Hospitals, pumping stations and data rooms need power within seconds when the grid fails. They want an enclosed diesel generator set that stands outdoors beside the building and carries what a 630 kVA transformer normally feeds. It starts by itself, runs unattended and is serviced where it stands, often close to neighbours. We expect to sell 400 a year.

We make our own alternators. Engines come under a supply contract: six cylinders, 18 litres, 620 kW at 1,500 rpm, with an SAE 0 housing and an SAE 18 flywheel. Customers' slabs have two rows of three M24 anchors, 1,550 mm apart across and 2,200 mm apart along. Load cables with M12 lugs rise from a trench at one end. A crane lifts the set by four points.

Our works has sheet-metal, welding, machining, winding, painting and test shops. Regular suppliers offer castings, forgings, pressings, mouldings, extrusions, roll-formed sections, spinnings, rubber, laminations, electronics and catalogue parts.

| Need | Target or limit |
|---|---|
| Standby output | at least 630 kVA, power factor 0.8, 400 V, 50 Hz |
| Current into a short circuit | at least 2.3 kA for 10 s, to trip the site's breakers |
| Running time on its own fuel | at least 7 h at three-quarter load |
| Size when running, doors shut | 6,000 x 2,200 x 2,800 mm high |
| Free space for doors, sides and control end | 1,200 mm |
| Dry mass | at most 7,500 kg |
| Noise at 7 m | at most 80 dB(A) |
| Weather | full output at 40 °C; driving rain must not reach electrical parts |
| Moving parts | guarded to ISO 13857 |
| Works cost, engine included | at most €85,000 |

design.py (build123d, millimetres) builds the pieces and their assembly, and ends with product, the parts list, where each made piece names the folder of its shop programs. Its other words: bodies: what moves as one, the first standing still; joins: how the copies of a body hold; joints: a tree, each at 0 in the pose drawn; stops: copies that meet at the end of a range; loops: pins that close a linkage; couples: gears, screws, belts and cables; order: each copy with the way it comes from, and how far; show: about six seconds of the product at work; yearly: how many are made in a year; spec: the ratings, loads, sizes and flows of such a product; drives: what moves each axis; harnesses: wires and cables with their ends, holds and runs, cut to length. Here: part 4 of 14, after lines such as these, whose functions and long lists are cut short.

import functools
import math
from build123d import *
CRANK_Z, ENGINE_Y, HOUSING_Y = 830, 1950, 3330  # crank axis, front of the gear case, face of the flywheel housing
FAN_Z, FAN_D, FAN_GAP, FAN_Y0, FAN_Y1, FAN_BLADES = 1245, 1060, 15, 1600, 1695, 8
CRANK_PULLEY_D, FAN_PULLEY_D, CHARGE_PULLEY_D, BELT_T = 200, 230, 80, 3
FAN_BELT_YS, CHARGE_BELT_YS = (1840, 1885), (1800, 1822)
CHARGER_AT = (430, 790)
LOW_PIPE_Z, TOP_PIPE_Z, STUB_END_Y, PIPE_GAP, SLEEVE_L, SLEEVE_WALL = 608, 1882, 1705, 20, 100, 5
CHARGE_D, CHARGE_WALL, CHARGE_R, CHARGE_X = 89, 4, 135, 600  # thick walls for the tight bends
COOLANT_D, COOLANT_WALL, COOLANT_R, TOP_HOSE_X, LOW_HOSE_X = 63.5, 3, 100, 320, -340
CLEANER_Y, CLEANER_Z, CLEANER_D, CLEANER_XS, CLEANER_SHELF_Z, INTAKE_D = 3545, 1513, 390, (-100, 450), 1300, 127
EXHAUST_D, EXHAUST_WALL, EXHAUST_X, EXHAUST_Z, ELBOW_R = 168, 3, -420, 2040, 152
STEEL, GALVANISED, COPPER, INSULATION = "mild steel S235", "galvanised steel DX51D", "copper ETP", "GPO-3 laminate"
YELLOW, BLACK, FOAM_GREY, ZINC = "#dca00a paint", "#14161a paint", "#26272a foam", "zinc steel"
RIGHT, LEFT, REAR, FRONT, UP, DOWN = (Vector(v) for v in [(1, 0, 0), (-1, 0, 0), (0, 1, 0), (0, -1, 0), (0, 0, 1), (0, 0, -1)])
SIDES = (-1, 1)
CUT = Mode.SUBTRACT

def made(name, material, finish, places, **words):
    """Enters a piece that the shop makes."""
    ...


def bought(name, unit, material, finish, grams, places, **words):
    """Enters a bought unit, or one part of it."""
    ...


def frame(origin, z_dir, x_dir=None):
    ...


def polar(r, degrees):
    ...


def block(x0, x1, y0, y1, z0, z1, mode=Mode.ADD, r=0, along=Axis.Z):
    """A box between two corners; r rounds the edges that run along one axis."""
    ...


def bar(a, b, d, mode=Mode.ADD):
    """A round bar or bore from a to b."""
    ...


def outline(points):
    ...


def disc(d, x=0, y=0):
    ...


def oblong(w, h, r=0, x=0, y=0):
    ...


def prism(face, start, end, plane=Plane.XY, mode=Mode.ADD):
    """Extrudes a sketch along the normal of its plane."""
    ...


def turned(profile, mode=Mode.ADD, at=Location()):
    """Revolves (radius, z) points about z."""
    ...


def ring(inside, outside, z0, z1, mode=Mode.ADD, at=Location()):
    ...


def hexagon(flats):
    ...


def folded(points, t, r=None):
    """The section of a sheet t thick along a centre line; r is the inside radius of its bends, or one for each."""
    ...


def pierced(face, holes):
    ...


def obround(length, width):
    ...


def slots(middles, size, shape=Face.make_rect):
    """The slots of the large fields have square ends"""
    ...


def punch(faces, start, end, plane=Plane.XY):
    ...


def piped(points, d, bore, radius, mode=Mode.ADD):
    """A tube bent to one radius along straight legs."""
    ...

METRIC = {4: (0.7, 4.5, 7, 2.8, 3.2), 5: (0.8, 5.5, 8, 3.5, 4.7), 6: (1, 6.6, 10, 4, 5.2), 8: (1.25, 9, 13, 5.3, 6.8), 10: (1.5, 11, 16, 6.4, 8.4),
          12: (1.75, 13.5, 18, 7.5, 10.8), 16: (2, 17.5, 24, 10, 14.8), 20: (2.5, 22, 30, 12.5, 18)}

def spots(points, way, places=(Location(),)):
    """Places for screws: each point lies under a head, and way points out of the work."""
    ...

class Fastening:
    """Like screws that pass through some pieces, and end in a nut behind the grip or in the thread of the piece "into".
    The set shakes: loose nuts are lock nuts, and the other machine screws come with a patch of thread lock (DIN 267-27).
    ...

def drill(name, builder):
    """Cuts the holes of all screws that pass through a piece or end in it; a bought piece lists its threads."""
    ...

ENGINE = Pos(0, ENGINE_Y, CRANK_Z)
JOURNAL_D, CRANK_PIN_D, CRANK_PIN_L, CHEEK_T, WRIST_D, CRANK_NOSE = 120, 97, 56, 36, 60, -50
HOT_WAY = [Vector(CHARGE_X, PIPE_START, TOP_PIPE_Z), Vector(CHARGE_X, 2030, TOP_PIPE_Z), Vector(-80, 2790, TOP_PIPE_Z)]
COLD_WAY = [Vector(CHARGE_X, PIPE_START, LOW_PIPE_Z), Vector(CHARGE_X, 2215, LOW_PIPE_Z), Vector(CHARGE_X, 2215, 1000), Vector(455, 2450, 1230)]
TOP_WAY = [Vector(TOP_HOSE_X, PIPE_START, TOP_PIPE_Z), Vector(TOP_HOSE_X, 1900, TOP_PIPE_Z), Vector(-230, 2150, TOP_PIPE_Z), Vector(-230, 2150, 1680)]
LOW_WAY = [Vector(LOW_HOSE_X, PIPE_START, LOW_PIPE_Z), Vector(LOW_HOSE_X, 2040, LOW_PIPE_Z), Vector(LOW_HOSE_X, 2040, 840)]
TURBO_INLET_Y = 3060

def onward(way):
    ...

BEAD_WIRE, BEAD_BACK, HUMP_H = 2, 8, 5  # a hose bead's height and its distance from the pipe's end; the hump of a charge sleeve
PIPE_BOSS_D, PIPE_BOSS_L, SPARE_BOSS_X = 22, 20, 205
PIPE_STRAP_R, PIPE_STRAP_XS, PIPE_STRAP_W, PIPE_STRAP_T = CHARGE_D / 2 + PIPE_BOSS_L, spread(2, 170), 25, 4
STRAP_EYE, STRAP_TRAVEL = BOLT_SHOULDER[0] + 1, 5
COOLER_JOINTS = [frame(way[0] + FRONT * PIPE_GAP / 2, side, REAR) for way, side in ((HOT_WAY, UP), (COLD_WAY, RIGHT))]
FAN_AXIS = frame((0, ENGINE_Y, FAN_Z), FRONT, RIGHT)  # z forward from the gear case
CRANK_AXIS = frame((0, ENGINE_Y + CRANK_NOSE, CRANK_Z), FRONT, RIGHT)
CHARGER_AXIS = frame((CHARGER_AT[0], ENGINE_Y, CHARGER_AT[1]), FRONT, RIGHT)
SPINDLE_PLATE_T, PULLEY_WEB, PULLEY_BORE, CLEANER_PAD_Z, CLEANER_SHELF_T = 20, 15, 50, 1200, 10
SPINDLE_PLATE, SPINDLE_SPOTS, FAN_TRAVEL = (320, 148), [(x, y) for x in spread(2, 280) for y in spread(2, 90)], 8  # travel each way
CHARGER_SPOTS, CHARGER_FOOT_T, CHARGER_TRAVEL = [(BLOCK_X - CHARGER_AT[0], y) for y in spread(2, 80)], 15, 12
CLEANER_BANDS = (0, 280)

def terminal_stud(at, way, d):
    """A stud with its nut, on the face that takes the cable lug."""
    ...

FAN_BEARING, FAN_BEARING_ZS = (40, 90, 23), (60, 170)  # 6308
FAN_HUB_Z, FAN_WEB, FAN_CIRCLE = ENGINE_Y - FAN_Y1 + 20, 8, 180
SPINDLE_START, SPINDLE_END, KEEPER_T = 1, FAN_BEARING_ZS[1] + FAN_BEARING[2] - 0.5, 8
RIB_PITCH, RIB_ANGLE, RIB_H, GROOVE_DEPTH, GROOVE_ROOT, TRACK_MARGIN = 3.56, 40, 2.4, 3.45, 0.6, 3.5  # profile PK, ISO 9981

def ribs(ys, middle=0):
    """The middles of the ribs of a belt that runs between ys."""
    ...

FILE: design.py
def vees(r, middles, depth):
    """(radius, z) points of a row of grooves, down to that depth under the radius."""
    top, low = (GROOVE_ROOT / 2 + (GROOVE_DEPTH - down) * math.tan(math.radians(RIB_ANGLE / 2)) for down in (0, depth))
    return [p for z in middles for p in ((r, z - top), (r - depth, z - low), (r - depth, z + low), (r, z + top))]


def track(d, ys, origin_y):
    """The profile of a grooved belt track, running forward from origin_y."""
    z0, z1, r = origin_y - ys[1], origin_y - ys[0], d / 2
    return [(r, z0 - TRACK_MARGIN), *vees(r, ribs(ys, (z0 + z1) / 2), GROOVE_DEPTH), (r, z1 + TRACK_MARGIN)]


def belt(a, da, b, db, ys):
    """An endless ribbed belt round two wheels, whose middles are given in x and z."""
    a, b = (Vector(x, sum(ys) / 2 - ENGINE_Y, z) for x, z in (a, b))
    way, lean, half = (b - a).normalized(), (da - db) / 2 / (b - a).length, len(ribs(ys)) * RIB_PITCH / 2
    section = outline([(0, -half), *vees(0, ribs(ys), RIB_H), (0, half), (BELT_T, half), (BELT_T, -half)])
    for s, (here, d), (there, other_d) in zip(SIDES, ((a, da), (b, db)), ((b, db), (a, da))):
        out = way * lean + REAR.cross(way) * -s * math.sqrt(1 - lean**2)
        start = Plane(here + out * d / 2, x_dir=out, z_dir=out.cross(REAR)) * section
        add(Solid.revolve(start, 180 - 2 * s * math.degrees(math.asin(lean)), Axis(here, REAR)))
        add(Solid.extrude(start, there - here + out * (other_d - d) / 2))


CRANK_TRACKS = [track(CRANK_PULLEY_D, ys, ENGINE_Y + CRANK_NOSE) for ys in (FAN_BELT_YS, CHARGE_BELT_YS)]
PULLEY_L, PULLEY_NECK, PULLEY_POCKET = CRANK_TRACKS[1][-1][1], 170, 150


@made("Crank pulley", "cast iron", YELLOW, [CRANK_AXIS])
def make_crank_pulley():
    with BuildPart() as part:
        turned([(PULLEY_BORE / 2, 0), (PULLEY_NECK / 2, 0), (PULLEY_NECK / 2, CRANK_TRACKS[0][0][1]), *CRANK_TRACKS[0][:-1], *CRANK_TRACKS[1][1:], (PULLEY_BORE / 2, PULLEY_L)])
        prism(disc(PULLEY_POCKET), PULLEY_WEB, PULLEY_L, mode=CUT)
        drill("Crank pulley", part)
    return part.part


SPINDLE_ROOT, SPINDLE_COLLAR, RACE_SHOULDER, SPACER_BORE, SPACER_L = 55, 70, 52, FAN_BEARING[0] + 0.4, FAN_BEARING_ZS[1] - FAN_BEARING_ZS[0] - FAN_BEARING[2]

SPINDLE_NOSE = [(FAN_BEARING[0] / 2 - 1, SPINDLE_END), (FAN_BEARING[0] / 2, SPINDLE_END - 1), (FAN_BEARING[0] / 2, FAN_BEARING_ZS[0]), (RACE_SHOULDER / 2, FAN_BEARING_ZS[0]),
                (RACE_SHOULDER / 2, 46), (SPINDLE_COLLAR / 2, 40)]


SPINDLE_SLOTS = [Pos(*at) * Rot(0, 0, 90) * obround(METRIC[12][1] + 2 * FAN_TRAVEL, METRIC[12][1]) for at in SPINDLE_SPOTS]


def spindle_plate_blank():
    prism(pierced(oblong(*SPINDLE_PLATE, 20), [disc(SPINDLE_ROOT + 0.4)]), 0, SPINDLE_PLATE_T)


@made("Fan spindle plate", STEEL, YELLOW, [FAN_AXIS])
def make_fan_spindle_plate():
    """The draw bolt lifts it in its slots to tension the belt; lowered, it lets the belt over the grooves."""
    with BuildPart() as part:
        spindle_plate_blank()
        punch(SPINDLE_SLOTS, 0, SPINDLE_PLATE_T)
        drill("Fan spindle plate", part)
    return part.part


@made("Fan spindle", "structural steel S355", "steel", [FAN_AXIS])
def make_fan_spindle():
    with BuildPart() as part:
        turned([(0, SPINDLE_END), *SPINDLE_NOSE, (SPINDLE_COLLAR / 2, SPINDLE_PLATE_T), (SPINDLE_ROOT / 2, SPINDLE_PLATE_T), (SPINDLE_ROOT / 2, SPINDLE_START), (0, SPINDLE_START)])
        drill("Fan spindle", part)
    return part.part


@made("Bearing spacer", STEEL, "steel", [FAN_AXIS * Pos(0, 0, FAN_BEARING_ZS[0] + FAN_BEARING[2])])
def make_bearing_spacer():
    with BuildPart() as part:
        ring(SPACER_BORE, RACE_SHOULDER, 0, SPACER_L)
    return part.part


@made("Bearing keeper", STEEL, ZINC, [FAN_AXIS * Pos(0, 0, SPINDLE_END + 0.5)])
def make_bearing_keeper():
    with BuildPart() as part:
        ring(METRIC[16][1], RACE_SHOULDER, 0, KEEPER_T)
    return part.part


def bearing_ring(sizes, inner):
    """The balls are drawn as a collar on the inner ring, in the outer ring's groove"""
    bore, outside, width = sizes
    race, balls = (bore + part * (outside - bore) for part in (0.32, 0.75))
    with BuildPart() as part:
        if inner:
            ring(bore, race, 0, width)
            ring(bore, balls, width / 4, 3 * width / 4)
        else:
            ring(race + 0.1, outside, 0, width)
            ring(race, balls + 1, width / 4 - 0.1, 3 * width / 4 + 0.1, mode=CUT)
    return part.part


FAN_BEARINGS = [FAN_AXIS * Pos(0, 0, z) for z in FAN_BEARING_ZS]


@bought("Fan bearing inner", "ball bearing 6308-2RS, sealed and greased for life", "bearing steel 100Cr6", "steel", 220, FAN_BEARINGS)
def make_fan_bearing_inner():
    return bearing_ring(FAN_BEARING, True)


@bought("Fan bearing outer", "ball bearing 6308-2RS, sealed and greased for life", "bearing steel 100Cr6", "steel", 420, FAN_BEARINGS)
def make_fan_bearing_outer():
    return bearing_ring(FAN_BEARING, False)


FAN_TRACK, FAN_PULLEY_ZS, FAN_NECK_R, FAN_FLANGE_R, FAN_SPIGOT_R = track(FAN_PULLEY_D, FAN_BELT_YS, ENGINE_Y), (FAN_BEARING_ZS[0] - 5, FAN_HUB_Z + 6), 62, 110, 55
FAN_SEAT_R = FAN_BEARING[1] / 2 - 0.015  # N7 for the turning outer rings
FAN_WAIST = [(102, FAN_TRACK[-1][1]), (100, 85, 8), (FAN_NECK_R, 85, 10), (FAN_NECK_R, FAN_HUB_Z - 38, 12), (FAN_FLANGE_R, FAN_HUB_Z - 25)]
FAN_REAR_BORE = [(FAN_SEAT_R + 1, FAN_PULLEY_ZS[0]), (FAN_SEAT_R, FAN_PULLEY_ZS[0] + 2), *((r, FAN_BEARING_ZS[0] + FAN_BEARING[2]) for r in (FAN_SEAT_R, 40))]
FAN_FRONT_BORE = [(47, FAN_PULLEY_ZS[1]), (47, FAN_BEARING_ZS[1] + 30), (FAN_SEAT_R, FAN_BEARING_ZS[1] + 26), (FAN_SEAT_R, FAN_BEARING_ZS[1]), (40, FAN_BEARING_ZS[1])]


@made("Fan pulley", "cast iron", YELLOW, [FAN_AXIS])
def make_fan_pulley():
    with BuildPart() as part:
        turned([(FAN_NECK_R, FAN_PULLEY_ZS[0]), (FAN_NECK_R, FAN_TRACK[0][1]), *FAN_TRACK, *FAN_WAIST, (FAN_FLANGE_R, FAN_HUB_Z), (FAN_SPIGOT_R, FAN_HUB_Z),
                (FAN_SPIGOT_R, FAN_PULLEY_ZS[1]), *FAN_FRONT_BORE, *FAN_REAR_BORE[::-1]])
        drill("Fan pulley", part)
    return part.part


@bought("Fan", "axial pusher fan 1060 mm, eight blades", "PA6-GF30", "#8d9496 plastic", 11000, [FAN_AXIS * Pos(0, 0, FAN_HUB_Z)])
def make_fan():
    """The blades sit in a steel hub, which is drawn in one with them"""
    root, tip, middle = 140, FAN_D / 2 - 10, (ENGINE_Y - (FAN_Y0 + FAN_Y1) / 2) - FAN_HUB_Z
    sections = [Plane((r, 0, middle), x_dir=(0, *polar(1, pitch)), z_dir=RIGHT) * outline([(-chord / 2, -1), (0, 2 - thick / 2), (chord / 2, -1), (chord / 2, 1), (0, 2 + thick / 2), (-chord / 2, 1)])
                for r, chord, thick, pitch in ((root, 100, 16, 42), (300, 165, 11, 33), (tip, 190, 6, 24))]
    blade = Solid.make_loft([section.outer_wire() for section in sections], ruled=True)
    with BuildPart() as part:
        turned([(55.1, 0), (135, 0), (135, -15), (160, -15), (160, 70), (135, 70), (135, FAN_WEB), (55.1, FAN_WEB)])
        add([Rot(0, 0, 360 * k / FAN_BLADES) * blade for k in range(FAN_BLADES)])
        drill("Fan", part)
    return part.part


@bought("Fan belt", "ribbed belt 12PK, 1500 mm", "rubber EPDM", "black rubber", 400, [ENGINE])
def make_fan_belt():
    """Its path is 1506 as drawn; the spindle's slots give 1490 to fit it and 1522 to tension it."""
    with BuildPart() as part:
        belt((0, 0), CRANK_PULLEY_D, (0, FAN_Z - CRANK_Z), FAN_PULLEY_D, FAN_BELT_YS)
    return part.part


@bought("Charge belt", "ribbed belt 6PK, 1305 mm", "rubber EPDM", "black rubber", 160, [ENGINE])
def make_charge_belt():
    with BuildPart() as part:
        belt((0, 0), CRANK_PULLEY_D, (CHARGER_AT[0], CHARGER_AT[1] - CRANK_Z), CHARGE_PULLEY_D, CHARGE_BELT_YS)
    return part.part


CHARGER_UNIT = "charging alternator 24 V 45 A, on its slotted bracket"
CHARGER_STUDS = {"plus": ((5, 38, -70), 6), "lamp": ((38, 12, -70), 5)}  # it returns through its bracket


@bought("Charging alternator", CHARGER_UNIT, "aluminium A380", "aluminium", 7500, [CHARGER_AXIS])
def make_charging_alternator():
    """Slides outward on the gear case to tension its belt."""
    with BuildPart() as part:
        turned([(0, -70), (60, -70), (75, -55), (75, 70), (60, 90), (25, 95), (25, 115), (0, 115)])
        block(CHARGER_SPOTS[0][0] - 35, -30, -60, 60, 0, CHARGER_FOOT_T, r=10)
        block(CHARGER_SPOTS[0][0] - 25, -60, -10, 10, 0, 3 * CHARGER_FOOT_T)
        punch(slots(CHARGER_SPOTS, (METRIC[12][1] + 2 * CHARGER_TRAVEL, METRIC[12][1]), obround), 0, CHARGER_FOOT_T)
        punch([Rot(0, 0, 30 * k) * oblong(14, 9, x=70) for k in range(12) if k not in (5, 6, 7)], 25, 95)
        prism(disc(20.1), 20, 115, mode=CUT)
        for at, d in CHARGER_STUDS.values():
            terminal_stud(at, DOWN, d)
    return part.part


@bought("Charging pulley", CHARGER_UNIT, STEEL, "blackened steel", 900, [CHARGER_AXIS])
def make_charging_pulley():
    rim = track(CHARGE_PULLEY_D, CHARGE_BELT_YS, ENGINE_Y)
    with BuildPart() as part:
        turned([(0, 21), (10, 21), (10, 116), (20, 116), (20, rim[0][1]), *rim, (0, rim[-1][1])])
        prism(hexagon(24), rim[-1][1], rim[-1][1] + 10)
    return part.part


# ---- Air cleaner
@made("Cleaner bracket", STEEL, BLACK, [Pos(0, HOUSING_Y, CLEANER_PAD_Z)])
def make_cleaner_bracket():
    mid, shelf = CLEANER_SHELF_T / 2, CLEANER_SHELF_Z - CLEANER_PAD_Z - CLEANER_SHELF_T / 2
    with BuildPart() as part:
        prism(folded([(-160, mid), (-65, mid), (-65, shelf), (CLEANER_Y + 185 - HOUSING_Y, shelf)], CLEANER_SHELF_T, 12), -120, 320, Plane.YZ)
        drill("Cleaner bracket", part)
    return part.part


CLEANER_OUTLET_X = CLEANER_XS[0] - 90


@bought("Air cleaner", "dry air cleaner 390 mm with paper element and rain hood", "PP", "black plastic", 14000, [Pos(0, CLEANER_Y, CLEANER_Z)])
def make_air_cleaner():
    r, (x0, x1), axis, drop = CLEANER_D / 2, CLEANER_XS, frame((0, 0, 0), RIGHT), CLEANER_SHELF_Z - CLEANER_Z
    stack = (200, -80)
    with BuildPart() as part:
        turned([(0, CLEANER_OUTLET_X), (INTAKE_D / 2, CLEANER_OUTLET_X), (INTAKE_D / 2, x0), (r - 20, x0), (r - 5, x0 + 15), (r - 5, x1 - 70), (r + 4, x1 - 70),
                (r + 4, x1 - 30), (r - 25, x1 - 22), (r - 32, x1), (0, x1)], at=axis)
        for x in CLEANER_BANDS:
            bar((x - 15, 0, 0), (x + 15, 0, 0), CLEANER_D)
            prism(outline([(-180, drop), (180, drop), (180, drop + 6), (135, drop + 6), (120, -140), (-120, -140), (-135, drop + 6), (-180, drop + 6)]), x - 15, x + 15, Plane.YZ)
        clip = outline([(x1 - 95, r - 8), (x1 - 85, r + 14), (x1 - 35, r + 20), (x1 - 14, r + 6), (x1 - 14, r - 12), (x1 - 30, r - 12), (x1 - 32, r - 8)])
        add([Rot(60 * k, 0, 0) * Solid.extrude(Pos(0, 0, -9) * clip, UP * 18) for k in range(6)])  # cover clips
        turned([(0, 0), (100, 0), (100, 250), (135, 250), (135, 305), (120, 320), (0, 320)], at=Pos(*stack))
        turned([(0, CLEANER_OUTLET_X), (INTAKE_D / 2 - 4, CLEANER_OUTLET_X), (INTAKE_D / 2 - 4, x1 - 60), (0, x1 - 60)], CUT, axis)
        ring(280, CLEANER_D - 20, x0 + 20, x1 - 40, CUT, axis)
        bar((*stack, 100), (*stack, 300), 190, CUT)
        punch([Rot(0, 0, 45 * k) * oblong(38, 60, x=109) for k in range(8)], 250, 290, Plane((*stack, 0)))
        drill("Air cleaner", part)
    return part.part


HOSE_LAP = 45
INTAKE_WAY = [Vector(EXHAUST_X, TURBO_INLET_Y - HOSE_LAP, CLEANER_Z), Vector(EXHAUST_X, CLEANER_Y, CLEANER_Z), Vector(CLEANER_OUTLET_X + HOSE_LAP, CLEANER_Y, CLEANER_Z)]


@bought("Intake hose", "rubber elbow 127 mm, 90 degrees", "rubber EPDM", "black rubber", 1900, [Pos(INTAKE_WAY[1])])
def make_intake_hose():
    with BuildPart() as part:
        piped([p - INTAKE_WAY[1] for p in INTAKE_WAY], INTAKE_D + 2 * SLEEVE_WALL, INTAKE_D, 150)
    return part.part


def hose_clamp(d, width=14):
    with BuildPart() as part:
        ring(d, d + 2, -width / 2, width / 2)
        bar((d / 2 + 5, -14, 0), (d / 2 + 5, 14, 0), 9.6)
    return part.part


@bought("Intake clamp", "worm drive hose clamp 137 mm", "stainless steel 304", "stainless steel", 70,
        [frame(INTAKE_WAY[0] + REAR * 20, REAR, LEFT), frame(INTAKE_WAY[2] + LEFT * 20, LEFT, UP)])
def make_intake_clamp():
    return hose_clamp(INTAKE_D + 2 * SLEEVE_WALL)


# ---- Charge air and coolant pipes
STUB_STRAP_BOLTS, PIPE_STRAP_BOLTS = (
    Fastening("Shoulder bolt M8x12", spots([(x, 0, PIPE_STRAP_R)], UP, COOLER_JOINTS), [], [into])
    for x, into in zip(PIPE_STRAP_XS, ("Charge cooler", "Pipe boss")))


def sleeves(way):
    """The places of a pipe's two sleeves, at the cooling pack and at the engine."""
    return [frame(way[0] + FRONT * PIPE_GAP / 2, FRONT, UP if way[0].Z > FAN_Z else DOWN), frame(way[-1] + onward(way) * PIPE_GAP / 2, onward(way))]


def clamps(places):
    return [place * Pos(0, 0, s * (SLEEVE_L / 2 - 16)) for place in places for s in SIDES]


def pipe(way, d, wall, radius):
    with BuildPart() as part:
        piped([p - way[0] for p in way], d, d - 2 * wall, radius)
    return part.part


def sleeve(d, hump=0):
    """A hose as it lies over the beads of both pipes. A hump between them takes up the engine's shake."""
    bead = PIPE_GAP / 2 + BEAD_BACK
    half = [(0, SLEEVE_L / 2), (0, bead + 6), (BEAD_WIRE, bead + 2)] + [(BEAD_WIRE, PIPE_GAP / 2, 4)] * bool(hump)
    wall = [*half, *[(BEAD_WIRE + hump, 0, 10)] * bool(hump), *((rise, -z, *blend) for rise, z, *blend in half[::-1])]
    with BuildPart() as part:
        turned([(d / 2 + t + rise, *rest) for t, points in ((0, wall), (SLEEVE_WALL, wall[::-1])) for rise, *rest in points])
    return part.part


def beads(*ways):
    """The places of the beads at both ends of pipes; z points out of the mouth."""
    return [frame(ends[-1] - onward(ends) * BEAD_BACK, onward(ends)) for way in ways for ends in (way[::-1], way)]


def bead(d):
    """A wire ring, welded round a pipe's end: the clamp behind it can't be pushed over it."""
    with BuildPart() as part:
        revolve(Plane.XZ * disc(BEAD_WIRE, (d + BEAD_WIRE) / 2), Axis.Z)
    return part.part


@made("Charge bead", STEEL, BLACK, beads(HOT_WAY, COLD_WAY))
def make_charge_bead():
    return bead(CHARGE_D)


@made("Coolant bead", STEEL, BLACK, beads(TOP_WAY, LOW_WAY))
def make_coolant_bead():
    return bead(COOLANT_D)


@made("Hot charge pipe", STEEL, BLACK, [Pos(HOT_WAY[0])])
def make_hot_charge_pipe():
    return pipe(HOT_WAY, CHARGE_D, CHARGE_WALL, CHARGE_R)


@made("Cold charge pipe", STEEL, BLACK, [Pos(COLD_WAY[0])])
def make_cold_charge_pipe():
    return pipe(COLD_WAY, CHARGE_D, CHARGE_WALL, CHARGE_R)


@made("Pipe boss", STEEL, BLACK, [middle * Pos(x, 0, CHARGE_D / 2) for middle in COOLER_JOINTS for x in (PIPE_STRAP_XS[1], SPARE_BOSS_X)])
def make_pipe_boss():
    with BuildPart() as part:
        prism(disc(PIPE_BOSS_D), 0, PIPE_BOSS_L)
        drill("Pipe boss", part)
    return part.part


@made("Pipe strap", STEEL, BLACK, [middle * Pos(0, 0, PIPE_STRAP_R) for middle in COOLER_JOINTS])
def make_pipe_strap():
    """A check link over the sleeve at the cooler. It is free on the shoulders of its bolts, so that the hoses take the engine's shake,
    and it catches the pipe only if that creeps out of its sleeve. The sleeves at the engine have none."""
    with BuildPart() as part:
        eyes = [disc(STRAP_EYE, PIPE_STRAP_XS[0]), Pos(PIPE_STRAP_XS[1], 0) * obround(STRAP_EYE + 2 * STRAP_TRAVEL, STRAP_EYE)]
        prism(pierced(Pos(STRAP_TRAVEL / 2, 0) * obround(PIPE_STRAP_XS[1] - PIPE_STRAP_XS[0] + PIPE_STRAP_W + STRAP_TRAVEL, PIPE_STRAP_W), eyes), 0, PIPE_STRAP_T)
    return part.part


@made("Top coolant pipe", STEEL, BLACK, [Pos(TOP_WAY[0])])
def make_top_coolant_pipe():
    return pipe(TOP_WAY, COOLANT_D, COOLANT_WALL, COOLANT_R)


@made("Low coolant pipe", STEEL, BLACK, [Pos(LOW_WAY[0])])
def make_low_coolant_pipe():
    return pipe(LOW_WAY, COOLANT_D, COOLANT_WALL, COOLANT_R)


@bought("Charge sleeve", "silicone hump hose 89 x 100", "silicone", "#b3201a rubber", 190, sleeves(HOT_WAY) + sleeves(COLD_WAY))
def make_charge_sleeve():
    return sleeve(CHARGE_D, HUMP_H)


@bought("Coolant sleeve", "silicone hose 63 x 100", "silicone", "#b3201a rubber", 140, sleeves(TOP_WAY) + sleeves(LOW_WAY))
def make_coolant_sleeve():
    return sleeve(COOLANT_D)
